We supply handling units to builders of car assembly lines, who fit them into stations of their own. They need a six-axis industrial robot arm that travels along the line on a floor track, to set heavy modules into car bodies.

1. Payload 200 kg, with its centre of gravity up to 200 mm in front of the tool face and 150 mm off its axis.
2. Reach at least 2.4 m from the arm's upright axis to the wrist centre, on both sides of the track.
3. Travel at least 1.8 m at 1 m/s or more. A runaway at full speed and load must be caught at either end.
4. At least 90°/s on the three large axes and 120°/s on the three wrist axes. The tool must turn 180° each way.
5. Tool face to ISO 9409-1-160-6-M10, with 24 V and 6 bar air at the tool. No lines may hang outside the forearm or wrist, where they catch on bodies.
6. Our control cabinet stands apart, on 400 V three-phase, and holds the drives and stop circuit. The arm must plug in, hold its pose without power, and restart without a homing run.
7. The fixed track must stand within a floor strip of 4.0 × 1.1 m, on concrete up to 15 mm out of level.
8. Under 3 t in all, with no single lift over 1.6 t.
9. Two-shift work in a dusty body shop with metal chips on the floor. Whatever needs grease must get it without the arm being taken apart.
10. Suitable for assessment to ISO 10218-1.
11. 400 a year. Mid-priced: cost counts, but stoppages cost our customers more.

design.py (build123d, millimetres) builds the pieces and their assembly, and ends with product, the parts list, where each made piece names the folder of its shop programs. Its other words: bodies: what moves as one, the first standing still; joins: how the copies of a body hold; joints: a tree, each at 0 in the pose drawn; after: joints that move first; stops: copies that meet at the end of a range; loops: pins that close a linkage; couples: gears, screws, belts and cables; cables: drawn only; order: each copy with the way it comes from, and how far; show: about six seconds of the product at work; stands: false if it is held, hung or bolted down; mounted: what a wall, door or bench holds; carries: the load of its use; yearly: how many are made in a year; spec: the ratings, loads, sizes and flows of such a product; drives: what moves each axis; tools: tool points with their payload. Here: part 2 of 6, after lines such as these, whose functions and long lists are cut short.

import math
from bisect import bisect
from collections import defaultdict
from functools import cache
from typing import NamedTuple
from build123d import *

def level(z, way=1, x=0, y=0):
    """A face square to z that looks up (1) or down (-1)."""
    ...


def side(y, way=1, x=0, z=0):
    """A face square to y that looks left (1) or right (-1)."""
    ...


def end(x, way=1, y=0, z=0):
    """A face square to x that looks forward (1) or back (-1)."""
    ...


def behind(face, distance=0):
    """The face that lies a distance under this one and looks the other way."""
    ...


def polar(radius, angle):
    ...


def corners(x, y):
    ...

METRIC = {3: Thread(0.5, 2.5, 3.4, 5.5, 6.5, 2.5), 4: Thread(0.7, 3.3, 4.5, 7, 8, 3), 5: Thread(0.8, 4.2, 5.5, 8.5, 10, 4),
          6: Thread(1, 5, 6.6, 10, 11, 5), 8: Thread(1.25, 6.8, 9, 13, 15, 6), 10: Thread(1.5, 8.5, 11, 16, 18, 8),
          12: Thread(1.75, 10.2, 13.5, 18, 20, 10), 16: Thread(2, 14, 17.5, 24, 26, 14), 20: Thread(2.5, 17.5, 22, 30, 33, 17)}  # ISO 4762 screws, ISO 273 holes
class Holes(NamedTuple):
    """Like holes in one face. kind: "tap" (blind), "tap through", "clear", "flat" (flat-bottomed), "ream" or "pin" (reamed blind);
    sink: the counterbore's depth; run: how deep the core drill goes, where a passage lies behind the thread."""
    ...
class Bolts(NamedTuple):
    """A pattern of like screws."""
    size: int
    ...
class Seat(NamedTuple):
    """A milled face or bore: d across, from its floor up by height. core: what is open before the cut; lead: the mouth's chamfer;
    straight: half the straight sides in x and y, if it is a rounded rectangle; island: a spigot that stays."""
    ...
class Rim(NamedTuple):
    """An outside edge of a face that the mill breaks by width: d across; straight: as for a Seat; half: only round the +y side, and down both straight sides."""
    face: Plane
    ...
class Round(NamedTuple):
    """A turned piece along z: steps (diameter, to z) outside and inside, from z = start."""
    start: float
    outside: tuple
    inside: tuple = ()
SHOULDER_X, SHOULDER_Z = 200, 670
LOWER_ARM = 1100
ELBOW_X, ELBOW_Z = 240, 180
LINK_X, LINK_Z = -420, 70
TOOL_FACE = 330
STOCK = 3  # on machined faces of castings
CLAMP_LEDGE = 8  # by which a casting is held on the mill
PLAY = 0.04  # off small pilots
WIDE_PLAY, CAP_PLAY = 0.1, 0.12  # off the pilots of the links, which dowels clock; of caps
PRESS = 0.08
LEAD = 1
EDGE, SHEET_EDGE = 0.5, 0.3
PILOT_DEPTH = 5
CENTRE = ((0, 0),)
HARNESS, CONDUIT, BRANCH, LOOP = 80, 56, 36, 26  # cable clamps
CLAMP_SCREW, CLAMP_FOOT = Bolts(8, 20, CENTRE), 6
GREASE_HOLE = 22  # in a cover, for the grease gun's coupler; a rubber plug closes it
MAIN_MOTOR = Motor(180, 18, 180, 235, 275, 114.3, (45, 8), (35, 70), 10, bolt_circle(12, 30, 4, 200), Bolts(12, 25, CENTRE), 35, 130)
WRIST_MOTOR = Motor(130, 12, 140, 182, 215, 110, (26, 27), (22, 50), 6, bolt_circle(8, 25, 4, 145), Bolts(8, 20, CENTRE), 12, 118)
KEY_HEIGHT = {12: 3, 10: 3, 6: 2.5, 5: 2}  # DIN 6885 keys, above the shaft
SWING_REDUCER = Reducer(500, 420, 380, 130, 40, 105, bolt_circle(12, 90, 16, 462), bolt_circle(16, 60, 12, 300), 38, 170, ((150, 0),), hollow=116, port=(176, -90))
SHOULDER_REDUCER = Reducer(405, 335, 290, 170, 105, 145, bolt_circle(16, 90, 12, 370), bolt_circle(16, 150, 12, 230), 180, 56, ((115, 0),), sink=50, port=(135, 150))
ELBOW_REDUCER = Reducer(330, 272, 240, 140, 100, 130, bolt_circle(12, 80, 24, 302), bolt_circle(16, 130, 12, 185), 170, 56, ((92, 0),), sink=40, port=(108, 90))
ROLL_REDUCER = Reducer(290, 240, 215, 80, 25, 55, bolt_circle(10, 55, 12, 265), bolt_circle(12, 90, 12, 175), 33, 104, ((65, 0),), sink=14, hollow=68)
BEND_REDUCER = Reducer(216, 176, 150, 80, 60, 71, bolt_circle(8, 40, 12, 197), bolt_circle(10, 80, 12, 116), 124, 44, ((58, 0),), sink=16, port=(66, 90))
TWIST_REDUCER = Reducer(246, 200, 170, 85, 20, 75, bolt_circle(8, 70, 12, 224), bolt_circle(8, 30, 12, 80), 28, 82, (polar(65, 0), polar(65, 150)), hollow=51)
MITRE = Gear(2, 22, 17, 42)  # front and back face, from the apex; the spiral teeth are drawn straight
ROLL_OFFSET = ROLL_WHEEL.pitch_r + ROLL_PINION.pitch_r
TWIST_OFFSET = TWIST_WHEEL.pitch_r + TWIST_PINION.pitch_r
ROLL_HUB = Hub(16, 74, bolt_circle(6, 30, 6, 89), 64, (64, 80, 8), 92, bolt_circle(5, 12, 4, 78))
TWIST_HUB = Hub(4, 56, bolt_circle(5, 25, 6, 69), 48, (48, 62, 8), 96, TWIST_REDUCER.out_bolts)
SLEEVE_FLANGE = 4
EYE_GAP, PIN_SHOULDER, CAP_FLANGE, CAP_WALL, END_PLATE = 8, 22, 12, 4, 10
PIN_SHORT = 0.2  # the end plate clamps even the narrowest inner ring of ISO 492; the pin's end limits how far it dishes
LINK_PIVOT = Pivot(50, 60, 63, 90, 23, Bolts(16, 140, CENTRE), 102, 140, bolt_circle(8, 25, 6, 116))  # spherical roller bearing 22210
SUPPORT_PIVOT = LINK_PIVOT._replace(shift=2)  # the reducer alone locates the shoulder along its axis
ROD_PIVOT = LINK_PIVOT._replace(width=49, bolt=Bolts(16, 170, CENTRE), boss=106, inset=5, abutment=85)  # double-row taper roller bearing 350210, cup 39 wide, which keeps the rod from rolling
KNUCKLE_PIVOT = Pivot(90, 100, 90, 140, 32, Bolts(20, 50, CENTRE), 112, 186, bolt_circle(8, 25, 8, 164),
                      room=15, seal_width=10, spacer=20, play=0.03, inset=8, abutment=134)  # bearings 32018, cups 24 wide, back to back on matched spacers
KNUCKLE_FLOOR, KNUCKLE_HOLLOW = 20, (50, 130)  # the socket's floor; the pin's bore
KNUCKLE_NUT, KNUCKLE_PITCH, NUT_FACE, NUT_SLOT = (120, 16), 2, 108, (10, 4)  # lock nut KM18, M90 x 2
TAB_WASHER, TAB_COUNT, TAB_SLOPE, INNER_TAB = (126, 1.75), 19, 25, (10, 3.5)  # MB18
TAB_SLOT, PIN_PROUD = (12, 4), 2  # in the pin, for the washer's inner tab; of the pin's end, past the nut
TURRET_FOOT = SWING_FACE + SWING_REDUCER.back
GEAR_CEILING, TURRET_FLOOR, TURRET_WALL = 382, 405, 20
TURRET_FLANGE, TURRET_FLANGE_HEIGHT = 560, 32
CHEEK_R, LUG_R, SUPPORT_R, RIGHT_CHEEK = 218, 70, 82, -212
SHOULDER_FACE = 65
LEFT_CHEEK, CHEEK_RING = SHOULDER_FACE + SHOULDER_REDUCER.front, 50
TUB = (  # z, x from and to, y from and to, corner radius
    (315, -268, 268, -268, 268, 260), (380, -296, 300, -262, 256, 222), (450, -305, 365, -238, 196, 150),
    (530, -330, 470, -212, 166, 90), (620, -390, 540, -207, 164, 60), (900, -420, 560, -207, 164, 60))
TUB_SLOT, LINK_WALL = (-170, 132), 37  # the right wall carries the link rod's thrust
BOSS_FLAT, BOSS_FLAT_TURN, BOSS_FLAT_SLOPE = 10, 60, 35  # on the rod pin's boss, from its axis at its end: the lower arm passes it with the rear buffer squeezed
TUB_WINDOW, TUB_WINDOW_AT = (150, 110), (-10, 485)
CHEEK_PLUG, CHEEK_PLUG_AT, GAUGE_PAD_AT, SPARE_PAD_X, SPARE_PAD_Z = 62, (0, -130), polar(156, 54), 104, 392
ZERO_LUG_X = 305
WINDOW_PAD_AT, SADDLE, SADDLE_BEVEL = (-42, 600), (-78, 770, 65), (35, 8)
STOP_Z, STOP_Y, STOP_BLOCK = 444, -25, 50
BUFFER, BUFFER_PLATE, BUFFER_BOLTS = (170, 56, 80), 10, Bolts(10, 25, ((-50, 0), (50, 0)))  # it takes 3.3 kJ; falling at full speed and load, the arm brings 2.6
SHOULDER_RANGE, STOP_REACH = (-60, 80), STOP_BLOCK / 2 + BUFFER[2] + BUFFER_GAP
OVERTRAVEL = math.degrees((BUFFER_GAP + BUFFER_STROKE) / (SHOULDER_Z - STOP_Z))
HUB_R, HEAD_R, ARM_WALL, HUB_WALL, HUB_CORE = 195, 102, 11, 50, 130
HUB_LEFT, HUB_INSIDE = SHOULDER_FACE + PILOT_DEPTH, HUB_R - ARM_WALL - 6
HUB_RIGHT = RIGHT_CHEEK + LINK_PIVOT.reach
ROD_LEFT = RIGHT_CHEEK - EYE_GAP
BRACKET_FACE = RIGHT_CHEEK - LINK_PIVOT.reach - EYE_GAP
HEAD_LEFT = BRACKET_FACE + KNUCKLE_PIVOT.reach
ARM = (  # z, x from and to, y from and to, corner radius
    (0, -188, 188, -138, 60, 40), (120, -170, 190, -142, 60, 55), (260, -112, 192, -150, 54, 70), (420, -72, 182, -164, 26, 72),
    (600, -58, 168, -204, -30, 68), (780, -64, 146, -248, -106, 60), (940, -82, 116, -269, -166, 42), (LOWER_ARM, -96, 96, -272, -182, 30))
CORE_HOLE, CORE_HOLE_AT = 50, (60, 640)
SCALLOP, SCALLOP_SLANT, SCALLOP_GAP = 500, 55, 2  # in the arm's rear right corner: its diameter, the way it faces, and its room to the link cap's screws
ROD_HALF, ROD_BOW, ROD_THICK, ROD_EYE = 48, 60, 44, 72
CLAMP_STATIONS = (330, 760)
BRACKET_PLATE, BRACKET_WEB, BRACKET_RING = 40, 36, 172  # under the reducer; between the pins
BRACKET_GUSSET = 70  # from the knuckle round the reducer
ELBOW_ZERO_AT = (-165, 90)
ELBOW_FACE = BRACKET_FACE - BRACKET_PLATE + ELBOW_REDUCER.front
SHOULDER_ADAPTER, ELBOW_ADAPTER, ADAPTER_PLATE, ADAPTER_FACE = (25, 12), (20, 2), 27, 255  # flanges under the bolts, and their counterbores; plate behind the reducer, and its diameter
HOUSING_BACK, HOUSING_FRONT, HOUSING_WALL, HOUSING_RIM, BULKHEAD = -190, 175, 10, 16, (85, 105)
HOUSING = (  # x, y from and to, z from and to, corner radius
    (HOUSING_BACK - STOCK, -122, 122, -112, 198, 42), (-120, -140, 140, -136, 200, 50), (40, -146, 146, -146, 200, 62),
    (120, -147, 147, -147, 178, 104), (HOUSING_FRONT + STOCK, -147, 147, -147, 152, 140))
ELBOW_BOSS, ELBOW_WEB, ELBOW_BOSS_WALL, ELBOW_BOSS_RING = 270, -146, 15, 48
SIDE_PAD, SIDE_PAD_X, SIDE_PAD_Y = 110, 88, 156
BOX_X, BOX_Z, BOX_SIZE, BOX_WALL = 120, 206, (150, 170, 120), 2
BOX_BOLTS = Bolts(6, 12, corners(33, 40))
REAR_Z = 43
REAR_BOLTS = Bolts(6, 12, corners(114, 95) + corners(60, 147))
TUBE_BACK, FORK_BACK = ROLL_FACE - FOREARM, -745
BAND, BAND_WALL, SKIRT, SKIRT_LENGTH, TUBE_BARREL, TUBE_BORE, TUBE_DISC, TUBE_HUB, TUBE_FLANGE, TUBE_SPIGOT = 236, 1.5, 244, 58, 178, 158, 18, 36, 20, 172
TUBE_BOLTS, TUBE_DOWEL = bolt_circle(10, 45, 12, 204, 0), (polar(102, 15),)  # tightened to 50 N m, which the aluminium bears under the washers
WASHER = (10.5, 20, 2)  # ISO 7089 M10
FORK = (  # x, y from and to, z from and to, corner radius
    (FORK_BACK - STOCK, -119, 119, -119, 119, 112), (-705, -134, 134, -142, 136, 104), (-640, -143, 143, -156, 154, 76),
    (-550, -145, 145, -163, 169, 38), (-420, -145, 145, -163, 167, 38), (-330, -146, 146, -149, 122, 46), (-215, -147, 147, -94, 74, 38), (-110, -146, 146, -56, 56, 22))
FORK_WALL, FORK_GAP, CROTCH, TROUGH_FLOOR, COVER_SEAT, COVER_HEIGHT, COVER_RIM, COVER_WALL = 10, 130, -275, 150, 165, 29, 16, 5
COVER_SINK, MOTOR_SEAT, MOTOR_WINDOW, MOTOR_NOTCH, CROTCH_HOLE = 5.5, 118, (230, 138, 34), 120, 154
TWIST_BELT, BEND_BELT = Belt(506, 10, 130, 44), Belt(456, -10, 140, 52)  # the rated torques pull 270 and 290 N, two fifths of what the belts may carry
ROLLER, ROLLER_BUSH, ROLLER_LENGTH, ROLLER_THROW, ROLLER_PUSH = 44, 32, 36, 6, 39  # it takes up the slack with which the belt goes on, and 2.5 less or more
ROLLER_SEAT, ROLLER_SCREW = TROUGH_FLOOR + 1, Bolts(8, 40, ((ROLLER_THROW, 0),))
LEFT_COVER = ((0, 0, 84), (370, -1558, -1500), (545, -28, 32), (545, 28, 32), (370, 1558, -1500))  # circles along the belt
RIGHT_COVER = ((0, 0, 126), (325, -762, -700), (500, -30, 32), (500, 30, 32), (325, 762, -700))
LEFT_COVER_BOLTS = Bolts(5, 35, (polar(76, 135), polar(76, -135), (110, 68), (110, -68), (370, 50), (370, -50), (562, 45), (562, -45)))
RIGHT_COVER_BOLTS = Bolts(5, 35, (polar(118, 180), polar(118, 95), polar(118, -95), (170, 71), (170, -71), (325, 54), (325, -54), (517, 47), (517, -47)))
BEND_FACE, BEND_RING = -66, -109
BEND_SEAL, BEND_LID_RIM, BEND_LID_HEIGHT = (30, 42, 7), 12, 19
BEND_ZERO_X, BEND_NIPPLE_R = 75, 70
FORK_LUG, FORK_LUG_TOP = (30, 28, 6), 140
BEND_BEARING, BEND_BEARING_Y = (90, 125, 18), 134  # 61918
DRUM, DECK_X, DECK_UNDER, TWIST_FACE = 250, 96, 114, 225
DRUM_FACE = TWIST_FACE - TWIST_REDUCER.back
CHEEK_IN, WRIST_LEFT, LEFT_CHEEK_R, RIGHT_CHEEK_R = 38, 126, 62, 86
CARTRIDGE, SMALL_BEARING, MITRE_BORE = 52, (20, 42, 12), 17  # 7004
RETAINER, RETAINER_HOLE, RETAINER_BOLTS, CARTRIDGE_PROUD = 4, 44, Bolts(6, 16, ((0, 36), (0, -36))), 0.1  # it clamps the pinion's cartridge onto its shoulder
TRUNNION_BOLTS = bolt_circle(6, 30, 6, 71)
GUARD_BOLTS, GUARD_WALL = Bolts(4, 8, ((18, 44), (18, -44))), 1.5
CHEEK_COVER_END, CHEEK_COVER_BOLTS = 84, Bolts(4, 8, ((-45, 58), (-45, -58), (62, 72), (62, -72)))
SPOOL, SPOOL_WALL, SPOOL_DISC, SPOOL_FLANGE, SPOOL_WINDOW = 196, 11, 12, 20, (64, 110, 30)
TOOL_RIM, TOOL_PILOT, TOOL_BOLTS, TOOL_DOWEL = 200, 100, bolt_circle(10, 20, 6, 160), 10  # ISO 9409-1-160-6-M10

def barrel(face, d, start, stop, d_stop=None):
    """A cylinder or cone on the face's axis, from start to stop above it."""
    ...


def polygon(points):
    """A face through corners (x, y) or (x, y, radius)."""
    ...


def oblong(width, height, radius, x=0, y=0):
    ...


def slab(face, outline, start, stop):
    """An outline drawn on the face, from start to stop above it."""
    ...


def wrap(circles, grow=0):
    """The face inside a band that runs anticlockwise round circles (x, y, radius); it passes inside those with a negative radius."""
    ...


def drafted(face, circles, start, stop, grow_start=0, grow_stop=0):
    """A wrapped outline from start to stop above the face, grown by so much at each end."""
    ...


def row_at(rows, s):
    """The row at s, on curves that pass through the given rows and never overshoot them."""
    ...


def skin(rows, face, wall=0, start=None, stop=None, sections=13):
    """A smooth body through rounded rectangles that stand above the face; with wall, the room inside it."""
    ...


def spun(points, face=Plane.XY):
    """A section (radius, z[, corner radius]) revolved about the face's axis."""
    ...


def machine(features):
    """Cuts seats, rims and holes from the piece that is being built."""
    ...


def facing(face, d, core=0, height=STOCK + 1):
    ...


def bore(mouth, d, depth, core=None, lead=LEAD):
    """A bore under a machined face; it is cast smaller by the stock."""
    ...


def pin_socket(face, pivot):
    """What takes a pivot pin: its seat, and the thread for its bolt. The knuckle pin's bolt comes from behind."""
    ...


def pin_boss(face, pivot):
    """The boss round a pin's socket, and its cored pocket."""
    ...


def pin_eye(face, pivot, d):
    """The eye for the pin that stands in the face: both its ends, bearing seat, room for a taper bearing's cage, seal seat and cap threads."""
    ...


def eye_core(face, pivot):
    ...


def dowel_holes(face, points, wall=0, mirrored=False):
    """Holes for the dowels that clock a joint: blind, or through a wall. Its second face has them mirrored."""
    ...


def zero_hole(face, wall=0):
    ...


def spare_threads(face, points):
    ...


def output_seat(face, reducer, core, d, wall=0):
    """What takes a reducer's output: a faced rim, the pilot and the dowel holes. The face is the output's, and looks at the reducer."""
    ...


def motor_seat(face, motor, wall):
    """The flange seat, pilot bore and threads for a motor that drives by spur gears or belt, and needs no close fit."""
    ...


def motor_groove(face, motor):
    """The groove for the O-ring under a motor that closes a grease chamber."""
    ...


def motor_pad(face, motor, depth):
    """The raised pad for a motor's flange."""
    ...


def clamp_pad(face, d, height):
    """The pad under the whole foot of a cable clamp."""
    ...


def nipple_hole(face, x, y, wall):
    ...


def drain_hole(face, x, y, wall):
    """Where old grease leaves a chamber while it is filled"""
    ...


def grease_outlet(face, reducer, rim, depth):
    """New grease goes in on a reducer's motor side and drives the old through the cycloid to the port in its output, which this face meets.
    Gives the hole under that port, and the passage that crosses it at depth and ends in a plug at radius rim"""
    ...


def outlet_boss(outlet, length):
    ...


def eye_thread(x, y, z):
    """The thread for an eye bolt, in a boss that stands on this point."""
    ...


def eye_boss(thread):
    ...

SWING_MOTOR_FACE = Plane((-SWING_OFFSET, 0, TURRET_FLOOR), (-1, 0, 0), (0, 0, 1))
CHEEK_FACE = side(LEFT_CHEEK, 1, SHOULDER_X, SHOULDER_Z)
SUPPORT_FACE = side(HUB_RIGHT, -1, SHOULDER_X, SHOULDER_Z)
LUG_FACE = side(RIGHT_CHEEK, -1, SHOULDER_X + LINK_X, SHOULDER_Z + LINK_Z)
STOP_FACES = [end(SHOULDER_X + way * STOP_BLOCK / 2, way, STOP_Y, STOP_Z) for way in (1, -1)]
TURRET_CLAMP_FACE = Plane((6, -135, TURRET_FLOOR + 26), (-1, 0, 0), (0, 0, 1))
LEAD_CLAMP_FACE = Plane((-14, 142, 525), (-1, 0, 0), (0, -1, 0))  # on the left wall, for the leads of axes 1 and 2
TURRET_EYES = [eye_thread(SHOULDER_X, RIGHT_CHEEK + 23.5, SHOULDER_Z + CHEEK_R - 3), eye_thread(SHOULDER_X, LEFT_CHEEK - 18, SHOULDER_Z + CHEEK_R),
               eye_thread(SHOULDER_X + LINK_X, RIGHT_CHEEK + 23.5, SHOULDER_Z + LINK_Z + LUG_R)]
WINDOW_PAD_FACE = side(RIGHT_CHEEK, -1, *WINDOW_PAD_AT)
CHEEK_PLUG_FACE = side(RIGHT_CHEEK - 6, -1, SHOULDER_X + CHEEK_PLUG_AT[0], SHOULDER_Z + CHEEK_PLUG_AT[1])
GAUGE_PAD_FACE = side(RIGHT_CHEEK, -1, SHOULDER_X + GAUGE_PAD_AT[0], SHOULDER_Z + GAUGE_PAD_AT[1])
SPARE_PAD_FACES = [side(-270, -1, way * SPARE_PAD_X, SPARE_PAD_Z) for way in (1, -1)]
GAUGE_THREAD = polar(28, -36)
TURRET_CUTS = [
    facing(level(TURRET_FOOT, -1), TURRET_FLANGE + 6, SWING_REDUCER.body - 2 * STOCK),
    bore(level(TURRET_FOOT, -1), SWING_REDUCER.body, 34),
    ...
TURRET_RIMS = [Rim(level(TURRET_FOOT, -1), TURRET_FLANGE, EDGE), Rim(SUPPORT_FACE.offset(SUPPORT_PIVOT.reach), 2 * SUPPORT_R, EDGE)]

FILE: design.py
@cache
def turret_casting():
    shoulder = (SHOULDER_X, SHOULDER_Z, CHEEK_R - 3)
    foot = ((-420, 300, 10), (325, 300, 10))
    right = (*foot, shoulder, (*SADDLE[:2], -SADDLE[2]), (SHOULDER_X + LINK_X, SHOULDER_Z + LINK_Z, LUG_R), (-325, 470, 10), (-420, 440, 10))
    left = (*foot, shoulder, (-230, 790, -230), (-420, 440, 10))
    flange_r, chamber_r = TURRET_FLANGE / 2, SWING_REDUCER.body / 2
    with BuildPart() as part:
        add(skin(TUB, Plane.XY))
        room = [(z, x0, x1, y0 + LINK_WALL - TURRET_WALL, y1, radius) for z, x0, x1, y0, y1, radius in TUB]
        add(skin(room, Plane.XY, TURRET_WALL, TUB[0][0] + 20, TUB[-1][0] + 1).split(level(TURRET_FLOOR - 2)), mode=Mode.SUBTRACT)
        add(slab(Plane.XZ, wrap(right), 0, 300).fuse(slab(Plane.XZ, wrap(left), -300, 0)), mode=Mode.INTERSECT)
        add(barrel(side(TUB[-1][3] - 1, 1, *SADDLE[:2]), 2 * (SADDLE[2] + SADDLE_BEVEL[0]), 0, SADDLE_BEVEL[1] + 2, 2 * SADDLE[2] - 6), mode=Mode.SUBTRACT)
        slot = oblong(TUB_SLOT[1] - TUB_SLOT[0], 600, 50, sum(TUB_SLOT) / 2, TURRET_FLOOR + 302)
        add(slab(Plane.YZ, polygon(slot), -500, 600), mode=Mode.SUBTRACT)
        top = TURRET_FOOT + TURRET_FLANGE_HEIGHT
        add(spun(((0, TURRET_FOOT - STOCK), (flange_r, TURRET_FOOT - STOCK), (flange_r, top - 6, 8), (flange_r - 26, top + 6), (0, top + 6))))
        add(slab(level(TURRET_FOOT + 2), wrap(((250, 0, 40), (ZERO_LUG_X, 0, 20))), 0, 36))
        add(spun(((0, -CHEEK_RING), (CHEEK_R - 14, -CHEEK_RING, 6), (CHEEK_R, -30, 10), (CHEEK_R, STOCK), (0, STOCK)), CHEEK_FACE))
        add(slab(level(TURRET_FLOOR - 10), polygon(oblong(190, CHEEK_RING - 4, 14, SHOULDER_X - 45, LEFT_CHEEK - CHEEK_RING / 2)), 0, 110))
        reach = SUPPORT_PIVOT.reach
        add(spun(((0, EYE_GAP), (76, EYE_GAP, 8), (110, reach - 20), (SUPPORT_R, reach - 20), (SUPPORT_R, reach + STOCK), (0, reach + STOCK)), SUPPORT_FACE))
        boss, pocket = pin_boss(LUG_FACE, ROD_PIVOT)
        flat = Plane(LUG_FACE.location * Rot(0, 0, BOSS_FLAT_TURN) * Pos(BOSS_FLAT, 0, -ROD_PIVOT.boss) * Rot(0, BOSS_FLAT_SLOPE - 90, 0))
        add([boss.split(flat), motor_pad(SWING_MOTOR_FACE, MAIN_MOTOR, 30), barrel(level(TURRET_FLOOR), 150, -10, STOCK)])
        add([clamp_pad(TURRET_CLAMP_FACE, CONDUIT, 32), clamp_pad(LEAD_CLAMP_FACE, BRANCH, 16)])
        add([*map(eye_boss, TURRET_EYES), barrel(WINDOW_PAD_FACE, 24, -20, 0)])
        add(slab(STOP_FACES[1], polygon(oblong(BUFFER[0] + 6, 80, 4, 0, 40 - BUFFER[1] / 2)), -STOP_BLOCK, 0))
        add([barrel(CHEEK_PLUG_FACE, CHEEK_PLUG + 8, -20, 0), slab(GAUGE_PAD_FACE, wrap(((0, 0, 16), (*GAUGE_THREAD, 16))), -20, 0),
             *(slab(face, polygon(oblong(28, 48, 10)), -28, 0) for face in SPARE_PAD_FACES)])
        chamber = ((0, 280), (chamber_r - STOCK, 280), (chamber_r - STOCK, TURRET_FOOT + 30), (chamber_r + 20, TURRET_FOOT + 52), (chamber_r + 16, GEAR_CEILING, 12), (0, GEAR_CEILING))
        add(spun(chamber), mode=Mode.SUBTRACT)
        add([pocket, eye_core(SUPPORT_FACE, SUPPORT_PIVOT), barrel(CHEEK_PLUG_FACE, CHEEK_PLUG - 8, -70, 1), barrel(CHEEK_FACE, SHOULDER_REDUCER.body - 2 * STOCK, -CHEEK_RING - 1, STOCK + 1),
             barrel(SWING_MOTOR_FACE, MAIN_MOTOR.pilot - 2 * STOCK, -40, 10), barrel(level(TURRET_FLOOR), SWING_REDUCER.hollow, -40, 10),
             slab(Plane.XZ, polygon(oblong(*TUB_WINDOW, 45, *TUB_WINDOW_AT)), 150, 300)], mode=Mode.SUBTRACT)
        add(barrel(CHEEK_FACE, 2 * CHEEK_R + 8, STOCK, 90, 2 * CHEEK_R + 30), mode=Mode.SUBTRACT)
    return part.part


@cache
def turret_milled():
    with BuildPart() as part:
        add(turret_casting())
        machine(TURRET_CUTS)
    return part.part


@cache
def make_turret():
    with BuildPart() as part:
        add(turret_milled())
        machine(TURRET_RIMS)
    return part.part


# ---------------------------------------------------------------- motor adapters: z = 0 on the reducer's flange, the motor toward +z

def adapter_top(reducer):
    return reducer.length - reducer.back + ADAPTER_PLATE


def adapter_cuts(reducer, flange):
    under, top, rear = level(0, -1), level(adapter_top(reducer)), reducer.length - reducer.back
    core = MAIN_MOTOR.pilot - 2 * STOCK
    return [facing(under, reducer.flange + 6, reducer.body - 2 * STOCK), bore(under, reducer.body, rear + 2, core), Rim(under, reducer.flange, EDGE), Rim(top, ADAPTER_FACE, EDGE),
            facing(top, 260, core), bore(top, MAIN_MOTOR.pilot, ADAPTER_PLATE - 1), motor_groove(top, MAIN_MOTOR), MAIN_MOTOR.bolts.tapped(top, MAIN_MOTOR.flange),
            reducer.case_bolts.clear(level(sum(flange)), sum(flange), flange[1]), nipple_hole(top, 0, 108, ADAPTER_PLATE - 2)]


@cache
def adapter_casting(reducer, flange):
    top, r, inner = adapter_top(reducer) + STOCK, reducer.flange / 2, reducer.body / 2 - STOCK
    floor = reducer.length - reducer.back + 2 - STOCK
    core = MAIN_MOTOR.pilot / 2 - STOCK
    with BuildPart() as part:
        add(spun(((inner, -STOCK), (r, -STOCK), (r + 1, floor), (r + CLAMP_LEDGE, floor), (r + CLAMP_LEDGE - 1, sum(flange), 3), (reducer.body / 2 + 3, sum(flange)),
                  (ADAPTER_FACE / 2 + 0.5, top - 5), (ADAPTER_FACE / 2 - 0.5, top), (core, top), (core - 1, floor), (inner - 1, floor, 2))))
    return part.part


def adapter(reducer, flange):
    with BuildPart() as part:
        add(adapter_casting(reducer, flange))
        machine(adapter_cuts(reducer, flange))
    return part.part


@cache
def make_shoulder_adapter():
    return adapter(SHOULDER_REDUCER, SHOULDER_ADAPTER)


@cache
def make_elbow_adapter():
    return adapter(ELBOW_REDUCER, ELBOW_ADAPTER)


# ---------------------------------------------------------------- lower arm

HUB_FACE, HUB_PIN_FACE = side(SHOULDER_FACE), side(HUB_RIGHT, -1)
HEAD_PIN_FACE = side(BRACKET_FACE, 1, 0, LOWER_ARM)
PLUG_Y, PLUG_Y_ABOVE = (row_at(ARM, CORE_HOLE_AT[1] + up)[4] for up in (0, 1))
PLUG_FACE = Plane((CORE_HOLE_AT[0], PLUG_Y, CORE_HOLE_AT[1]), (1, 0, 0), (0, 1, PLUG_Y - PLUG_Y_ABOVE)).offset(-3)
SHOULDER_OUTLET, HEAD_EYE = grease_outlet(HUB_FACE, SHOULDER_REDUCER, HUB_R + 3, 12), eye_thread(0, (BRACKET_FACE + EYE_GAP + HEAD_LEFT) / 2, LOWER_ARM + HEAD_R)
LOWER_ARM_CUTS = [
    *output_seat(HUB_FACE, SHOULDER_REDUCER, HUB_CORE, 340), SHOULDER_REDUCER.out_bolts.tapped(HUB_FACE, SHOULDER_REDUCER.length - SHOULDER_REDUCER.sink),
    *pin_socket(HUB_PIN_FACE, LINK_PIVOT), *pin_eye(HEAD_PIN_FACE, KNUCKLE_PIVOT, 2 * HEAD_R + 6), zero_hole(side(HUB_RIGHT + 4, -1, *GAUGE_PAD_AT)), *SHOULDER_OUTLET, HEAD_EYE]


def stop_lug(lean):
    """The lug on the hub that meets a buffer just past this end of the range."""
    way = math.copysign(1, lean)
    near, tip = way * STOP_REACH, STOP_Z - SHOULDER_Z - BUFFER[1] / 2 + 3
    lug = polygon(((near, -142), (near, tip, 6), (near + way * 36, tip + 24, 10), (near + way * 64, -50)))
    return Rot(0, -lean, 0) * slab(Plane.XZ.offset(-STOP_Y), lug, -BUFFER[0] / 2, BUFFER[0] / 2)


def cap_scallop(wall=0):
    """The room for the link rod's upper cap, with the front buffer squeezed through its stroke."""
    cap = (Pos(0, 0, LOWER_ARM) * Rot(0, -SHOULDER_RANGE[1] - OVERTRAVEL, 0) * Pos(LINK_X, ROD_LEFT + CAP_FLANGE, LINK_Z)).position
    bolts, out = LINK_PIVOT.cap_bolts, -Vector(*polar(1, SCALLOP_SLANT))
    head = cap + Vector(math.hypot(*bolts.points[0]) + METRIC[bolts.size].head / 2, bolts.size)
    return barrel(Plane(head + out * (SCALLOP / 2 - SCALLOP_GAP), out, out.rotate(Axis.Z, 90)), SCALLOP + 2 * wall, -HEAD_R, HEAD_R)


@cache
def lower_arm_casting():
    left, right, wall = HUB_LEFT + STOCK, HUB_RIGHT + 4, ARM_WALL
    reach = KNUCKLE_PIVOT.reach
    with BuildPart() as part:
        add(skin(ARM, Plane.XY))
        add(cap_scallop(), mode=Mode.SUBTRACT)
        add(spun(((0, right), (HUB_R, right, 30), (HUB_R, left - 8, 24), (166, left - 8), (165, left), (0, left)), side(0)))
        add(spun(((0, EYE_GAP - STOCK), (HEAD_R, EYE_GAP - STOCK), (HEAD_R, reach + STOCK), (0, reach + STOCK)), HEAD_PIN_FACE))
        add([*map(stop_lug, SHOULDER_RANGE), outlet_boss(SHOULDER_OUTLET, 20), eye_boss(HEAD_EYE)])
        add(skin(ARM, Plane.XY, wall, 146, LOWER_ARM - HEAD_R + 8).cut(cap_scallop(wall)), mode=Mode.SUBTRACT)
        seat = SHOULDER_FACE - HUB_WALL
        add(spun(((0, right + wall + 3), (HUB_INSIDE, right + wall + 3, 20), (HUB_INSIDE, left - 30, 10), (145, left - 30), (138, seat), (HUB_CORE / 2, seat), (HUB_CORE / 2, left + 1), (0, left + 1)), side(0)), mode=Mode.SUBTRACT)
        boss, pocket = pin_boss(HUB_PIN_FACE, LINK_PIVOT)
        add(boss)
        add([pocket, eye_core(HEAD_PIN_FACE, KNUCKLE_PIVOT), barrel(PLUG_FACE, CORE_HOLE - 8, -30, 1), barrel(PLUG_FACE, CORE_HOLE + 2, 0, 20)], mode=Mode.SUBTRACT)
    return part.part


@cache
def make_lower_arm():
    with BuildPart() as part:
        add(lower_arm_casting())
        machine(LOWER_ARM_CUTS)
    return part.part


# ---------------------------------------------------------------- link rod

ROD_MIDDLE = (RIGHT_CHEEK + BRACKET_FACE) / 2
ROD_FACES = side(RIGHT_CHEEK, -1), side(BRACKET_FACE, 1, 0, LOWER_ARM)
ROD_RADIUS = (LOWER_ARM ** 2 / 4 + ROD_BOW ** 2) / (2 * ROD_BOW)


def rod_x(z):
    """How far the bowed rod's middle lies from the line between its eyes."""
    return ROD_RADIUS - ROD_BOW - math.sqrt(ROD_RADIUS ** 2 - (z - LOWER_ARM / 2) ** 2)


ROD_CLAMP_FACES = [side(ROD_MIDDLE - ROD_THICK / 2, -1, rod_x(z), z) for z in CLAMP_STATIONS]
ROD_EYES = tuple(zip(ROD_FACES, (ROD_PIVOT, LINK_PIVOT)))
LINK_ROD_CUTS = [*(cut for face, pivot in ROD_EYES for cut in pin_eye(face, pivot, 2 * ROD_EYE + 10)), *(CLAMP_SCREW.tapped(face, CLAMP_FOOT) for face in ROD_CLAMP_FACES),
                 *(Rim(eye_end, 2 * ROD_EYE - 2, LEAD) for face, pivot in ROD_EYES for eye_end in (behind(face.offset(EYE_GAP)), face.offset(pivot.reach)))]


@cache
def link_rod_casting():
    half, eye = ROD_THICK / 2, (LINK_PIVOT.reach - EYE_GAP) / 2 + STOCK
    core = LINK_PIVOT.seal[1] / 2 - STOCK
    section = polygon(((-ROD_HALF, 0), (2 - ROD_HALF, -half, 14), (ROD_HALF - 2, -half, 14), (ROD_HALF, 0), (ROD_HALF - 2, half, 14), (2 - ROD_HALF, half, 14)))
    sweep_angle = math.degrees(math.asin(LOWER_ARM / 2 / ROD_RADIUS))
    bow = Axis((ROD_RADIUS - ROD_BOW, ROD_MIDDLE, LOWER_ARM / 2), (0, 1, 0))
    with BuildPart() as part:
        add(Solid.revolve((Pos(-ROD_BOW, ROD_MIDDLE, LOWER_ARM / 2) * section).rotate(bow, -sweep_angle), 2 * sweep_angle, bow))
        for face, pivot in ROD_EYES:
            middle, right = side(ROD_MIDDLE, 1, 0, face.origin.Z), LINK_PIVOT.reach - pivot.reach - eye
            add(spun(((0, right), (ROD_EYE - 1.2, right), (ROD_EYE, 0), (ROD_EYE - 1, eye), (0, eye)), middle))
            add(spun(((0, right), (core + 0.2, right), (core - 1, 0), (core, eye), (0, eye)), middle), mode=Mode.SUBTRACT)
    return part.part


@cache
def make_link_rod():
    with BuildPart() as part:
        add(link_rod_casting())
        machine(LINK_ROD_CUTS)
    return part.part


# ---------------------------------------------------------------- elbow bracket

KNUCKLE_FACE, TOP_LUG_FACE = side(BRACKET_FACE), side(BRACKET_FACE, 1, LINK_X, LINK_Z)
ELBOW_RING_FACE = side(BRACKET_FACE - BRACKET_PLATE, -1, ELBOW_X, ELBOW_Z)
BRACKET_OUTLINE = ((0, 0, 92), (ELBOW_X, ELBOW_Z, BRACKET_RING), (LINK_X, LINK_Z, 66))
BRACKET_WINDOW = ((-290, 92, 22), (-105, 72, 22), (-30, 180, 26))
GUSSET_OUTLINE = ((0, 0, 86), (205, 0, 14), (72, 225, 20))
BRACKET_CLAMP_FACE = side(BRACKET_FACE - 2 - BRACKET_WEB, -1, -190, 180)
BRACKET_CUTS = [
    *pin_socket(KNUCKLE_FACE, KNUCKLE_PIVOT), *pin_socket(TOP_LUG_FACE, LINK_PIVOT),
    facing(ELBOW_RING_FACE, 2 * BRACKET_RING - 4, ELBOW_REDUCER.body - 2 * STOCK), bore(ELBOW_RING_FACE, ELBOW_REDUCER.body, BRACKET_PLATE - 1.5),
    ELBOW_REDUCER.case_bolts.tapped_through(ELBOW_RING_FACE, BRACKET_PLATE - 2), CLAMP_SCREW.tapped(BRACKET_CLAMP_FACE, CLAMP_FOOT),
    zero_hole(side(BRACKET_CLAMP_FACE.origin.Y, -1, ELBOW_X + ELBOW_ZERO_AT[0], ELBOW_Z + ELBOW_ZERO_AT[1]), BRACKET_WEB)]


@cache
def bracket_casting():
    plate = Plane.XZ.offset(2 - BRACKET_FACE)
    with BuildPart() as part:
        add(drafted(plate, BRACKET_OUTLINE, 0, BRACKET_WEB, 0, -2))
        add(drafted(plate, BRACKET_WINDOW, 0, BRACKET_WEB, 0, 2), mode=Mode.SUBTRACT)
        relief = spun(((0, -2), (BRACKET_RING + 6, -2, 8), (BRACKET_RING + 8, BRACKET_GUSSET), (0, BRACKET_GUSSET)), ELBOW_RING_FACE)
        add(drafted(plate, GUSSET_OUTLINE, BRACKET_WEB - 4, BRACKET_GUSSET, 0, -2).cut(relief))
        add(barrel(ELBOW_RING_FACE, 2 * BRACKET_RING - 6, -4, STOCK, 2 * BRACKET_RING - 8))
        for face, pivot in ((KNUCKLE_FACE, KNUCKLE_PIVOT), (TOP_LUG_FACE, LINK_PIVOT)):
            boss, pocket = pin_boss(face, pivot)
            add(boss)
            add(pocket, mode=Mode.SUBTRACT)
        add(barrel(ELBOW_RING_FACE, ELBOW_REDUCER.body - 2 * STOCK - 2, -BRACKET_PLATE, STOCK + 1, ELBOW_REDUCER.body - 2 * STOCK), mode=Mode.SUBTRACT)
    return part.part


@cache
def make_elbow_bracket():
    with BuildPart() as part:
        add(bracket_casting())
        machine(BRACKET_CUTS)
    return part.part


# ---------------------------------------------------------------- elbow housing

ALONG = end(0)
ELBOW_OUT_FACE, FRONT_FACE, REAR_FACE = side(ELBOW_FACE, -1), end(HOUSING_FRONT), end(HOUSING_BACK, -1, z=REAR_Z)
ROLL_MOTOR_FACE = end(BULKHEAD[0], -1, z=ROLL_OFFSET)
BOX_FACE, SIDE_PAD_FACE = level(BOX_Z, 1, BOX_X), side(SIDE_PAD_Y, 1, SIDE_PAD_X)
LOOP_CLAMP_FACES = [side(SIDE_PAD_Y - 8, 1, x, z) for x, z in ((-125, -20), (-60, 140))]
BRANCH_CLAMP_FACE, ROUND_PAD_FACES = level(BOX_Z, 1, -35, -62), [side(SIDE_PAD_Y - 8, 1, x, -15) for x in (-35, -5)]
HOUSING_PADS = (*LOOP_CLAMP_FACES, BRANCH_CLAMP_FACE, *ROUND_PAD_FACES)
HOUSING_NIPPLE, HOUSING_DRAIN = nipple_hole(level(-150, -1, 130), 0, 0, 28), drain_hole(SIDE_PAD_FACE.offset(-9), 27, 0, 25)
ELBOW_ZERO, ROLL_ZERO = zero_hole(side(ELBOW_WEB, -1, *ELBOW_ZERO_AT)), zero_hole(level(-150, -1, 160))
ELBOW_OUTLET = grease_outlet(ELBOW_OUT_FACE, ELBOW_REDUCER, ELBOW_BOSS / 2 + 3, 20)
HOUSING_CUTS = [
    *output_seat(ELBOW_OUT_FACE, ELBOW_REDUCER, 134, ELBOW_BOSS + 6), ELBOW_REDUCER.out_bolts.tapped(ELBOW_OUT_FACE, ELBOW_REDUCER.length - ELBOW_REDUCER.sink),
    facing(FRONT_FACE, 310, ROLL_REDUCER.body - 2 * STOCK), bore(FRONT_FACE, ROLL_REDUCER.body, 28),
    facing(end(BULKHEAD[1]), 100, ROLL_REDUCER.hollow), bore(end(BULKHEAD[1]), ROLL_HUB.seal[1], ROLL_HUB.seal[2], ROLL_REDUCER.hollow),
    ROLL_REDUCER.case_bolts.tapped(FRONT_FACE, ROLL_REDUCER.back - ROLL_REDUCER.front),
    Seat(REAR_FACE, 50, STOCK + 1, 180, straight=(110, 145)), REAR_BOLTS.tapped(REAR_FACE, 3),
    *motor_seat(ROLL_MOTOR_FACE, WRIST_MOTOR, BULKHEAD[1] - BULKHEAD[0] + STOCK + 1), motor_groove(ROLL_MOTOR_FACE, WRIST_MOTOR),
    BOX_BOLTS.tapped(BOX_FACE, BOX_WALL), spare_threads(SIDE_PAD_FACE, corners(47, 47)), *(spare_threads(face, CENTRE) for face in ROUND_PAD_FACES),
    *(CLAMP_SCREW.tapped(face, CLAMP_FOOT) for face in (*LOOP_CLAMP_FACES, BRANCH_CLAMP_FACE)), HOUSING_NIPPLE, HOUSING_DRAIN, *ELBOW_OUTLET, ELBOW_ZERO, ROLL_ZERO]


@cache
def housing_casting():
    boss_top, chamber = PILOT_DEPTH + STOCK, ROLL_REDUCER.body / 2
    back, pads = HOUSING[0], HOUSING_PADS
    with BuildPart() as part:
        add(skin(HOUSING, ALONG))
        add(spun(((0, -135), (ELBOW_BOSS / 2 - 6, -135), (ELBOW_BOSS / 2, -70, 40), (ELBOW_BOSS / 2, boss_top), (0, boss_top)), ELBOW_OUT_FACE))
        add(slab(SIDE_PAD_FACE, polygon(oblong(SIDE_PAD, SIDE_PAD, 12)), -40, 0))
        add(slab(BOX_FACE, polygon(oblong(88, 104, 12)), -90, 0))
        add([*(barrel(face, 34, -30, 0) for face in pads), outlet_boss(ELBOW_OUTLET, 12)])
        add([barrel(holes.face, 22, -24, 0) for holes in (HOUSING_NIPPLE, ELBOW_ZERO, ROLL_ZERO)])
        add(skin(HOUSING, ALONG, HOUSING_WALL, HOUSING_BACK + 22, BULKHEAD[0] + 2), mode=Mode.SUBTRACT)
        add([barrel(face, 26, -28, -10) for face in pads])
        add(slab(REAR_FACE, polygon(oblong(back[2] - back[1] - 2 * HOUSING_RIM, back[4] - back[3] - 2 * HOUSING_RIM, back[5] - HOUSING_RIM)), -30, STOCK + 1), mode=Mode.SUBTRACT)
        add(motor_pad(ROLL_MOTOR_FACE, WRIST_MOTOR, 10))
        room = ((0, BULKHEAD[1] + STOCK), (chamber + 6, BULKHEAD[1] + STOCK, 8), (chamber + 6, 142), (chamber - STOCK, 149), (chamber - STOCK, 180), (0, 180))
        add([spun(room, ALONG), barrel(ROLL_MOTOR_FACE, WRIST_MOTOR.pilot - 2 * STOCK, -24, STOCK + 1), barrel(ROLL_MOTOR_FACE, 64, -57, -20), barrel(ROLL_MOTOR_FACE, 24, -65, -20),
             barrel(ALONG, ROLL_REDUCER.hollow, BULKHEAD[0] - 10, BULKHEAD[1] + 10)], mode=Mode.SUBTRACT)
        web, inside = ELBOW_FACE - ELBOW_WEB, ELBOW_BOSS / 2 - ELBOW_BOSS_WALL
        add(spun(((0, web), (inside, web, 12), (inside, -ELBOW_BOSS_RING, 12), (67, -ELBOW_BOSS_RING), (67, boss_top + 1), (0, boss_top + 1)), ELBOW_OUT_FACE), mode=Mode.SUBTRACT)
        add(slab(SIDE_PAD_FACE, polygon(oblong(70, 70, 8)), -9, 1), mode=Mode.SUBTRACT)
    return part.part


@cache
def make_elbow_housing():
    with BuildPart() as part:
        add(housing_casting())
        machine(HOUSING_CUTS)
    return part.part


# ---------------------------------------------------------------- forearm tube and band

TUBE_OUT_FACE, TUBE_FRONT = end(TUBE_BACK, -1), end(FORK_BACK)

BAND_START, BAND_SEAT = TUBE_BACK + SKIRT_LENGTH - PILOT_DEPTH, BAND - 2 * BAND_WALL
BAND_SCREW = Bolts(4, 8, CENTRE)
BAND_FACES = [Plane(Rot(angle, 0, 0) * level(BAND_SEAT / 2, 1, x).location) for angle in (45, -45, 135, -135) for x in (BAND_START + 10, FORK_BACK - 10)]
TUBE_HOLES = TUBE_BOLTS.clear(end(FORK_BACK - TUBE_FLANGE, -1), TUBE_FLANGE)
DRIVER_HOLES = Holes(TUBE_OUT_FACE.offset(PILOT_DEPTH), TUBE_HOLES.points, WASHER[1] + 1, FORK_BACK - TUBE_FLANGE - TUBE_BACK + PILOT_DEPTH, "flat")  # they end in the washers' seats
TUBE_CUTS = [
    *output_seat(TUBE_OUT_FACE, ROLL_REDUCER, ROLL_HUB.sleeve - 2 * STOCK, SKIRT + 6), ROLL_REDUCER.out_bolts.tapped(TUBE_OUT_FACE, ROLL_REDUCER.length - ROLL_REDUCER.sink),
    facing(end(FORK_BACK + 4), BAND + 6, TUBE_BORE), Seat(TUBE_FRONT, BAND + 6, 5, island=TUBE_SPIGOT - WIDE_PLAY),
    facing(end(TUBE_BACK + TUBE_DISC), ROLL_HUB.flange + 8, ROLL_HUB.sleeve - 2 * STOCK), bore(end(TUBE_BACK + TUBE_DISC), ROLL_HUB.sleeve, TUBE_DISC + 1),
    ROLL_HUB.flange_bolts.tapped(end(TUBE_BACK + TUBE_DISC), SLEEVE_FLANGE), DRIVER_HOLES, TUBE_HOLES, dowel_holes(TUBE_FRONT, TUBE_DOWEL),
    *(BAND_SCREW.tapped(face, BAND_WALL) for face in BAND_FACES), zero_hole(level(-SKIRT / 2, -1, TUBE_BACK + 20), 12)]


@cache
def tube_casting():
    back, front, core = TUBE_BACK - PILOT_DEPTH - STOCK, FORK_BACK + 4 + STOCK, ROLL_HUB.sleeve / 2 - STOCK
    disc, hub, flange = TUBE_BACK + TUBE_DISC + STOCK, TUBE_BACK + TUBE_HUB, FORK_BACK - TUBE_FLANGE - 2
    with BuildPart() as part:
        add(spun(((core, back), (SKIRT / 2, back), (SKIRT / 2, BAND_START, 4), (BAND_SEAT / 2, BAND_START), (BAND_SEAT / 2, BAND_START + 20),
                  (BAND_SEAT / 2 - 15, BAND_START + 20), (BAND_SEAT / 2 - 12, hub, 4), (TUBE_BARREL / 2, hub, 4), (TUBE_BARREL / 2, flange, 2), (BAND_SEAT / 2, flange),
                  (BAND_SEAT / 2, front - 4), (TUBE_SPIGOT / 2 + 4, front - 4), (TUBE_SPIGOT / 2 + STOCK, front), (TUBE_BORE / 2, front), (TUBE_BORE / 2, hub + 6),
                  (TUBE_BORE / 2 - 5, hub), (TUBE_BORE / 2 - 6, disc, 4), (core, disc)), ALONG))
    return part.part


@cache
def make_forearm_tube():
    with BuildPart() as part:
        add(tube_casting())
        machine(TUBE_CUTS)
    return part.part


BAND_ARC, BAND_LENGTH = 179, FORK_BACK - BAND_START - 1


@cache
def make_band_half():
    with BuildPart() as part:
        with BuildSketch(Plane(Rot(-BAND_ARC / 2, 0, 0) * Plane.XZ.location)):
            with Locations((BAND_START + 0.5, BAND_SEAT / 2)):
                Rectangle(BAND_LENGTH, BAND_WALL, align=Align.MIN)
        revolve(axis=Axis.X, revolution_arc=BAND_ARC)
        machine([BAND_SCREW.clear(face.offset(BAND_WALL + 1), BAND_WALL + 2) for face in BAND_FACES[:4]])
    return part.part


# ---------------------------------------------------------------- forearm fork and side covers

def belt_face(way, slant, y=0):
    """A face on the left (1) or right (-1) of the fork whose x runs from the bend axis to the motor."""
    back, up = polar(1, slant)
    return Plane((0, way * y, 0), (-back, 0, up), (0, way, 0))


def on_belt(face, distance):
    return Plane(face.origin + face.x_dir * distance, face.x_dir, face.z_dir)


LEFT_SIDE, RIGHT_SIDE = belt_face(1, TWIST_BELT.slant), belt_face(-1, BEND_BELT.slant)
SIDES = ((LEFT_SIDE, LEFT_COVER, LEFT_COVER_BOLTS, TWIST_BELT), (RIGHT_SIDE, RIGHT_COVER, RIGHT_COVER_BOLTS, BEND_BELT))
WRIST_MOTOR_FACES = [Plane(on_belt(face, belt.centres).offset(MOTOR_SEAT).origin, (-1, 0, 0), -face.z_dir) for face, _, _, belt in SIDES]
ROLLER_FACES = [Plane(face.from_local_coords((belt.roller, belt.roller_aside, ROLLER_SEAT)), face.x_dir, face.z_dir) for face, _, _, belt in SIDES]
FORK_FACE = end(FORK_BACK, -1)
BEND_CASE_FACE = side(BEND_FACE - BEND_REDUCER.front, -1)
FORK_CUTS = [
    facing(FORK_FACE, 250, TUBE_BORE), bore(FORK_FACE, TUBE_SPIGOT, 6, TUBE_BORE), TUBE_BOLTS.tapped(FORK_FACE, TUBE_FLANGE + WASHER[2]), dowel_holes(FORK_FACE, TUBE_DOWEL, mirrored=True),
    *(Seat(on_belt(face, belt.centres / 2).offset(COVER_SEAT), 50, STOCK + 1, straight=(belt.centres / 2 + 110, outline[0][2] - 15)) for face, outline, _, belt in SIDES),
    *(bolts.tapped(face.offset(COVER_SEAT), COVER_HEIGHT - COVER_SINK) for face, _, bolts, _ in SIDES),
    *(cut for face in WRIST_MOTOR_FACES for cut in motor_seat(face, WRIST_MOTOR, 8)),
    *(cut for face in ROLLER_FACES for cut in (facing(face, ROLLER_BUSH + 10), ROLLER_SCREW.tapped_through(face, ROLLER_SEAT - FORK_GAP))),
    bore(side(BEND_BEARING_Y + BEND_BEARING[2] + 2), BEND_BEARING[1], BEND_BEARING[2] + 2, BEND_BEARING[1] - 11, 0),
    Seat(BEND_CASE_FACE, BEND_REDUCER.flange + 2, STOCK + 1, BEND_REDUCER.body - 2 * STOCK), bore(BEND_CASE_FACE, BEND_REDUCER.body, BEND_RING - BEND_CASE_FACE.origin.Y + 1),
    BEND_REDUCER.case_bolts.tapped_through(BEND_CASE_FACE, BEND_RING - BEND_CASE_FACE.origin.Y), zero_hole(side(COVER_SEAT, 1, BEND_ZERO_X), COVER_SEAT - FORK_GAP)]


@cache
def fork_casting():
    with BuildPart() as part:
        add(skin(FORK, ALONG, sections=17))
        for face, outline, _, _ in SIDES:
            add(drafted(face, outline, 100, COVER_SEAT + STOCK, 3, 0))
        gap, crotch = (slab(Plane.XY, polygon(oblong(600 + 2 * wall, 2 * (FORK_GAP + wall), 70 + wall, CROTCH + 300)), -200, 200) for wall in (0, 14))
        add([gap, skin(FORK, ALONG, FORK_WALL + 1, FORK_BACK + 33, CROTCH + 20).cut(crotch)], mode=Mode.SUBTRACT)
        add(barrel(ALONG, TUBE_BORE, FORK_BACK - 10, FORK_BACK + 40), mode=Mode.SUBTRACT)
        add(barrel(ALONG, CROTCH_HOLE, CROTCH - 40, CROTCH + 20), mode=Mode.SUBTRACT)
        add(spun(((0, -BEND_RING), (120, -BEND_RING, 5), (121, FORK_GAP + 2), (0, FORK_GAP + 2)), RIGHT_SIDE))
        add(slab(level(FORK_LUG_TOP, 1, 0, -(FORK_GAP + COVER_SEAT) / 2), polygon(oblong(*FORK_LUG)), -20, 0))
        for (face, outline, _, _), seat in zip(SIDES, WRIST_MOTOR_FACES):
            add(motor_pad(seat, WRIST_MOTOR, 24))
            add(drafted(face, outline, TROUGH_FLOOR, COVER_SEAT + STOCK + 1, -COVER_RIM - 1, -COVER_RIM), mode=Mode.SUBTRACT)
            add([barrel(seat, WRIST_MOTOR.pilot - 2 * STOCK, -8, STOCK + 1), barrel(seat, 74, -40, -4),
                 slab(seat, polygon(oblong(*MOTOR_WINDOW)), 200, 300)], mode=Mode.SUBTRACT)
            add(slab(Plane(seat.origin, seat.x_dir, -seat.y_dir), polygon(oblong(MOTOR_WINDOW[0], 300, 40, 0, MOTOR_NOTCH + 150)), 0, 120), mode=Mode.SUBTRACT)
        add([barrel(face, ROLLER_BUSH + 6, -4, STOCK) for face in ROLLER_FACES])
        add([barrel(LEFT_SIDE, BEND_BEARING[1] - 11, FORK_GAP - 1, COVER_SEAT), barrel(RIGHT_SIDE, BEND_REDUCER.body - 2 * STOCK, 100, COVER_SEAT),
             barrel(BEND_CASE_FACE, BEND_REDUCER.flange + 3, STOCK, 40)], mode=Mode.SUBTRACT)
    return part.part


@cache
def make_forearm_fork():
    with BuildPart() as part:
        add(fork_casting())
        machine(FORK_CUTS)
    return part.part


BEND_GREASE_HOLE = Holes(level(COVER_HEIGHT, 1, *polar(BEND_NIPPLE_R, BEND_BELT.slant - 90)), CENTRE, GREASE_HOLE, COVER_WALL + 1, "flat")  # over the bend lid's nipple


def cover_cuts(outline, bolts):
    length = outline[2][0] + outline[2][2] + outline[0][2]
    return [Seat(level(0, -1, length / 2 - outline[0][2]), 50, STOCK + 1, straight=(length / 2 - 15, outline[0][2] - 15)), bolts.clear(level(COVER_HEIGHT), COVER_HEIGHT, COVER_SINK)]


@cache
def cover_casting(outline):
    with BuildPart() as part:
        add(drafted(Plane.XY, outline, -STOCK, COVER_HEIGHT, 0, -0.6))
        fillet(part.faces().sort_by(Axis.Z)[-1].edges(), 4)
        add(drafted(Plane.XY, outline, -STOCK, COVER_HEIGHT - COVER_WALL, 1 - COVER_RIM, -COVER_RIM), mode=Mode.SUBTRACT)
    return part.part


def cover(outline, bolts):
    with BuildPart() as part:
        add(cover_casting(outline))
        machine(cover_cuts(outline, bolts))
    return part.part


@cache
def make_left_cover():
    return cover(LEFT_COVER, LEFT_COVER_BOLTS)


@cache
def make_right_cover():
    with BuildPart() as part:
        add(cover(RIGHT_COVER, RIGHT_COVER_BOLTS))
        machine([BEND_GREASE_HOLE])
    return part.part


# ---------------------------------------------------------------- wrist body and tool flange

BEND_OUT_FACE, TRUNNION_FACE, DRUM_END = side(BEND_FACE, -1), side(WRIST_LEFT), end(DRUM_FACE)
UPRIGHT = end(0, 1, TWIST_OFFSET)  # the pinion shaft's axis; its origin is the mitre gears' apex
CROSS = side(TWIST_OFFSET)
GUARD_FACE, CHEEK_COVER_FACE = end(DECK_X, -1), side(-CHEEK_IN)
CHEEK_COVER_THREADS = CHEEK_COVER_BOLTS.tapped(CHEEK_COVER_FACE, GUARD_WALL)
BEND_OUTLET = grease_outlet(BEND_OUT_FACE, BEND_REDUCER, RIGHT_CHEEK_R + 3, 15)
WRIST_NIPPLE, WRIST_DRAIN = nipple_hole(level(DRUM / 2, 1, 128), 0, 0, 32), drain_hole(level(-DRUM / 2, -1, 128), 0, 0, 32)
MITRE_NIPPLE, MITRE_DRAIN = (hole(level(way * (LEFT_CHEEK_R + 2), way, 0, TWIST_OFFSET), 0, 0, LEFT_CHEEK_R - CARTRIDGE / 2 + 4) for hole, way in ((nipple_hole, 1), (drain_hole, -1)))
WRIST_ZEROS = zero_hole(side(116, 1, BEND_ZERO_X)), zero_hole(side(DRUM / 2, 1, DRUM_FACE - 12))
WRIST_CUTS = [
    *output_seat(BEND_OUT_FACE, BEND_REDUCER, 70, 2 * RIGHT_CHEEK_R + 6), BEND_REDUCER.out_bolts.tapped(BEND_OUT_FACE, BEND_REDUCER.length - BEND_REDUCER.sink),
    facing(TRUNNION_FACE, 104), bore(TRUNNION_FACE, CARTRIDGE, WRIST_LEFT - TWIST_OFFSET + 27, 0), TRUNNION_BOLTS.tapped(TRUNNION_FACE, 20),
    facing(DRUM_END, DRUM + 6, TWIST_REDUCER.body - 2 * STOCK), bore(DRUM_END, TWIST_REDUCER.body, DRUM_FACE - DECK_UNDER, TWIST_REDUCER.hollow),
    bore(end(DECK_UNDER), TWIST_HUB.seal[1], TWIST_HUB.seal[2], TWIST_REDUCER.hollow, EDGE),
    bore(UPRIGHT.offset(DECK_UNDER), CARTRIDGE, DECK_UNDER - MITRE.stop, 0, EDGE), bore(UPRIGHT.offset(MITRE.stop), CARTRIDGE - 3, MITRE.stop, 0, 0),
    TWIST_REDUCER.case_bolts.tapped(DRUM_END, TWIST_REDUCER.back - TWIST_REDUCER.front), GUARD_BOLTS.tapped(GUARD_FACE, GUARD_WALL),
    RETAINER_BOLTS.tapped(UPRIGHT.offset(DECK_UNDER), RETAINER), CHEEK_COVER_THREADS, *BEND_OUTLET, WRIST_NIPPLE, WRIST_DRAIN, MITRE_NIPPLE, MITRE_DRAIN, *WRIST_ZEROS]


@cache
def wrist_casting():
    r, face = DRUM / 2, DRUM_FACE + STOCK
    right_out = PILOT_DEPTH + STOCK - BEND_FACE
    with BuildPart() as part:
        add(spun(((0, DECK_X), (r, DECK_X, 22), (r, face), (0, face)), ALONG))
        add([barrel(side(BEND_RING + 2, -1), 248, 0, 40), barrel(side(-right_out, -1), BEND_REDUCER.body + 6, 0, 60)], mode=Mode.SUBTRACT)
        add(slab(side(0), wrap(((0, 0, LEFT_CHEEK_R), (110, -62, 8), (110, 62, 8))), CHEEK_IN, 96))
        add(slab(side(0), wrap(((0, 0, LEFT_CHEEK_R - 6), (110, -30, 8), (110, 30, 8))), 96, 116))
        add(barrel(side(0), 98, 110, WRIST_LEFT + STOCK))
        add(slab(side(0, -1), wrap(((0, 0, RIGHT_CHEEK_R), (110, -80, 8), (110, 80, 8))), CHEEK_IN, right_out - 6))
        add(barrel(side(0, -1), 2 * RIGHT_CHEEK_R - 2, right_out - 8, right_out))
        add([*(barrel(holes.face, 22, -20, 0) for holes in (MITRE_NIPPLE, MITRE_DRAIN)), outlet_boss(BEND_OUTLET, 10)])
        add([Rot(turn, 0, 0) * slab(level(r, 1, 127), polygon(oblong(18, 26, 6)), -10, CLAMP_LEDGE) for turn in (30, -30, 150, -150)])
        add([barrel(ALONG, TWIST_REDUCER.body - 2 * STOCK, DECK_UNDER + STOCK, face), barrel(ALONG, TWIST_REDUCER.hollow, DECK_X - 1, face),
             barrel(UPRIGHT, CARTRIDGE - 10, 4, face), barrel(CROSS, CARTRIDGE - 8, STOCK - 27, WRIST_LEFT),
             spun(((0, 52), (35, 52, 8), (35, right_out + 1), (0, right_out + 1)), side(0, -1))], mode=Mode.SUBTRACT)
    return part.part


@cache
def make_wrist_body():
    with BuildPart() as part:
        add(wrist_casting())
        machine(WRIST_CUTS)
    return part.part


SPOOL_OUT_HOLES = TWIST_REDUCER.out_bolts.clear(end(TWIST_FACE + SPOOL_DISC), SPOOL_DISC)
SPOOL_CUTS = [
    *output_seat(end(TWIST_FACE, -1), TWIST_REDUCER, TWIST_HUB.sleeve - 2 * STOCK, SPOOL + 6, SPOOL_DISC), zero_hole(side(SPOOL / 2, 1, TWIST_FACE + SPOOL_DISC / 2)),
    facing(end(TOOL_FACE), TOOL_RIM + 12, TOOL_PILOT - 2 * STOCK), Seat(end(TOOL_FACE - 10), TOOL_RIM + 12, 11, island=TOOL_RIM - PLAY), bore(end(TOOL_FACE), TOOL_PILOT, SPOOL_FLANGE + 1),
    facing(end(TWIST_FACE + SPOOL_DISC), TOOL_PILOT - 2, TWIST_HUB.sleeve - 2 * STOCK), bore(end(TWIST_FACE + SPOOL_DISC), TWIST_HUB.sleeve, SPOOL_DISC + 1),
    SPOOL_OUT_HOLES, TOOL_BOLTS.tapped_through(end(TOOL_FACE), SPOOL_FLANGE), Holes(end(TOOL_FACE), ((80, 0),), TOOL_DOWEL, SPOOL_FLANGE, "ream"),
    Rim(end(TOOL_FACE), TOOL_RIM - PLAY, EDGE)]


@cache
def spool_casting():
    back, front, r = TWIST_FACE - PILOT_DEPTH - STOCK, TOOL_FACE + STOCK, SPOOL / 2
    disc, flange, core = TWIST_FACE + SPOOL_DISC, TOOL_FACE - SPOOL_FLANGE, TWIST_HUB.sleeve / 2 - STOCK
    with BuildPart() as part:
        add(spun(((core, back), (r, back), (r, flange - 4), (TOOL_RIM / 2 + STOCK, flange), (TOOL_RIM / 2 + STOCK, front), (TOOL_PILOT / 2 - STOCK, front), (TOOL_PILOT / 2 - STOCK, flange),
                  (r - SPOOL_WALL, flange), (r - SPOOL_WALL, disc, 6), (49, disc), (48, disc + STOCK), (core, disc + STOCK)), ALONG))
        add(slab(side(0, 1, (disc + flange) / 2), polygon(oblong(*SPOOL_WINDOW)), 55, 120), mode=Mode.SUBTRACT)
    return part.part


@cache
def make_tool_flange():
    with BuildPart() as part:
        add(spool_casting())
        machine(SPOOL_CUTS)
    return part.part


# ---------------------------------------------------------------- turned pieces

def pin_shape(pivot):
    top = pivot.top - PIN_SHORT
    return Round(-pivot.depth, ((pivot.root - PLAY, PIN_SHOULDER), (pivot.journal, top)), ((METRIC[pivot.bolt.size].clearance, top),))


def cap_shape(pivot):
    """The spigot is faced to suit, so that it clamps the outer rings as the flange comes down on its gasket."""
    cage_room = ((pivot.abutment, 8 - pivot.room),) if pivot.inset else ()
    return Round(-pivot.room - pivot.inset, ((pivot.outside - CAP_PLAY, 0), (pivot.cap, CAP_FLANGE)), (*cage_room, (pivot.outside - 14, CAP_FLANGE - CAP_WALL), (0, CAP_FLANGE)))


def cap_holes(pivot):
    return pivot.cap_bolts.clear(level(CAP_FLANGE), CAP_FLANGE)


def wheel_shape(gear, hub):
    return Round(0, ((gear.tip_d, gear.stop),), ((hub.spigot, gear.stop),))


def wheel_holes(gear, hub):
    return hub.bolts.clear(level(gear.stop), gear.stop)


def sleeve_shape(hub, seat, length):
    """A cable sleeve: flange under z = 0, then its pilot, then the run for the seal."""
    return Round(-SLEEVE_FLANGE, ((hub.flange, 0), (hub.sleeve - PLAY, seat), (hub.sleeve - 0.2, length)), ((hub.sleeve - 8, length),))


def sleeve_holes(hub):
    return hub.flange_bolts.clear(level(-SLEEVE_FLANGE, -1), SLEEVE_FLANGE)


def keyway(shaft, key, start, stop):
    """A closed keyway on +x, for a DIN 6885 key with round ends."""
    depth = key - KEY_HEIGHT[key]
    return Seat(Plane((shaft / 2 - depth, 0, (start + stop) / 2), (0, 0, 1), (1, 0, 0)), key, depth, straight=((stop - start - key) / 2, 0))


CAP_NIPPLE = nipple_hole(level(CAP_FLANGE), 0, 0, CAP_WALL)
KNUCKLE_END = KNUCKLE_PIVOT.top + TAB_WASHER[1] + KNUCKLE_NUT[1] + PIN_PROUD
KNUCKLE_THREAD_START = KNUCKLE_PIVOT.top - 2 * KNUCKLE_PITCH  # the thread runs out under the outer cone
KNUCKLE_PIN = Round(-KNUCKLE_PIVOT.depth, ((KNUCKLE_PIVOT.root + PRESS, PIN_SHOULDER), (KNUCKLE_PIVOT.journal, KNUCKLE_END)),
                    ((0, KNUCKLE_END - KNUCKLE_HOLLOW[1]), (KNUCKLE_HOLLOW[0], KNUCKLE_END)))
KNUCKLE_PIN_THREAD = KNUCKLE_PIVOT.bolt.tapped(level(KNUCKLE_PIN.start, -1), KNUCKLE_FLOOR)
KNUCKLE_PIN_SLOT = Seat(Plane((KNUCKLE_PIVOT.journal / 2 - TAB_SLOT[1], 0, KNUCKLE_PIVOT.top + 11), (0, 0, 1), (1, 0, 0)), *TAB_SLOT, straight=(12, 0))
LINK_PLATE = (LINK_PIVOT.root - 2, END_PLATE, LINK_PIVOT.bolt.size)
LINK_PLATE_SHAPE = Round(0, (LINK_PLATE[:2],), ((METRIC[LINK_PIVOT.bolt.size].clearance, END_PLATE),))
BEND_LID = Round(0, ((BEND_REDUCER.flange, BEND_LID_RIM), (BEND_REDUCER.body + 6, BEND_LID_HEIGHT)),
                 ((BEND_REDUCER.body, BEND_REDUCER.length - BEND_REDUCER.back + 1), (BEND_SEAL[1] - 6, BEND_LID_HEIGHT - BEND_SEAL[2]), (BEND_SEAL[1], BEND_LID_HEIGHT)))
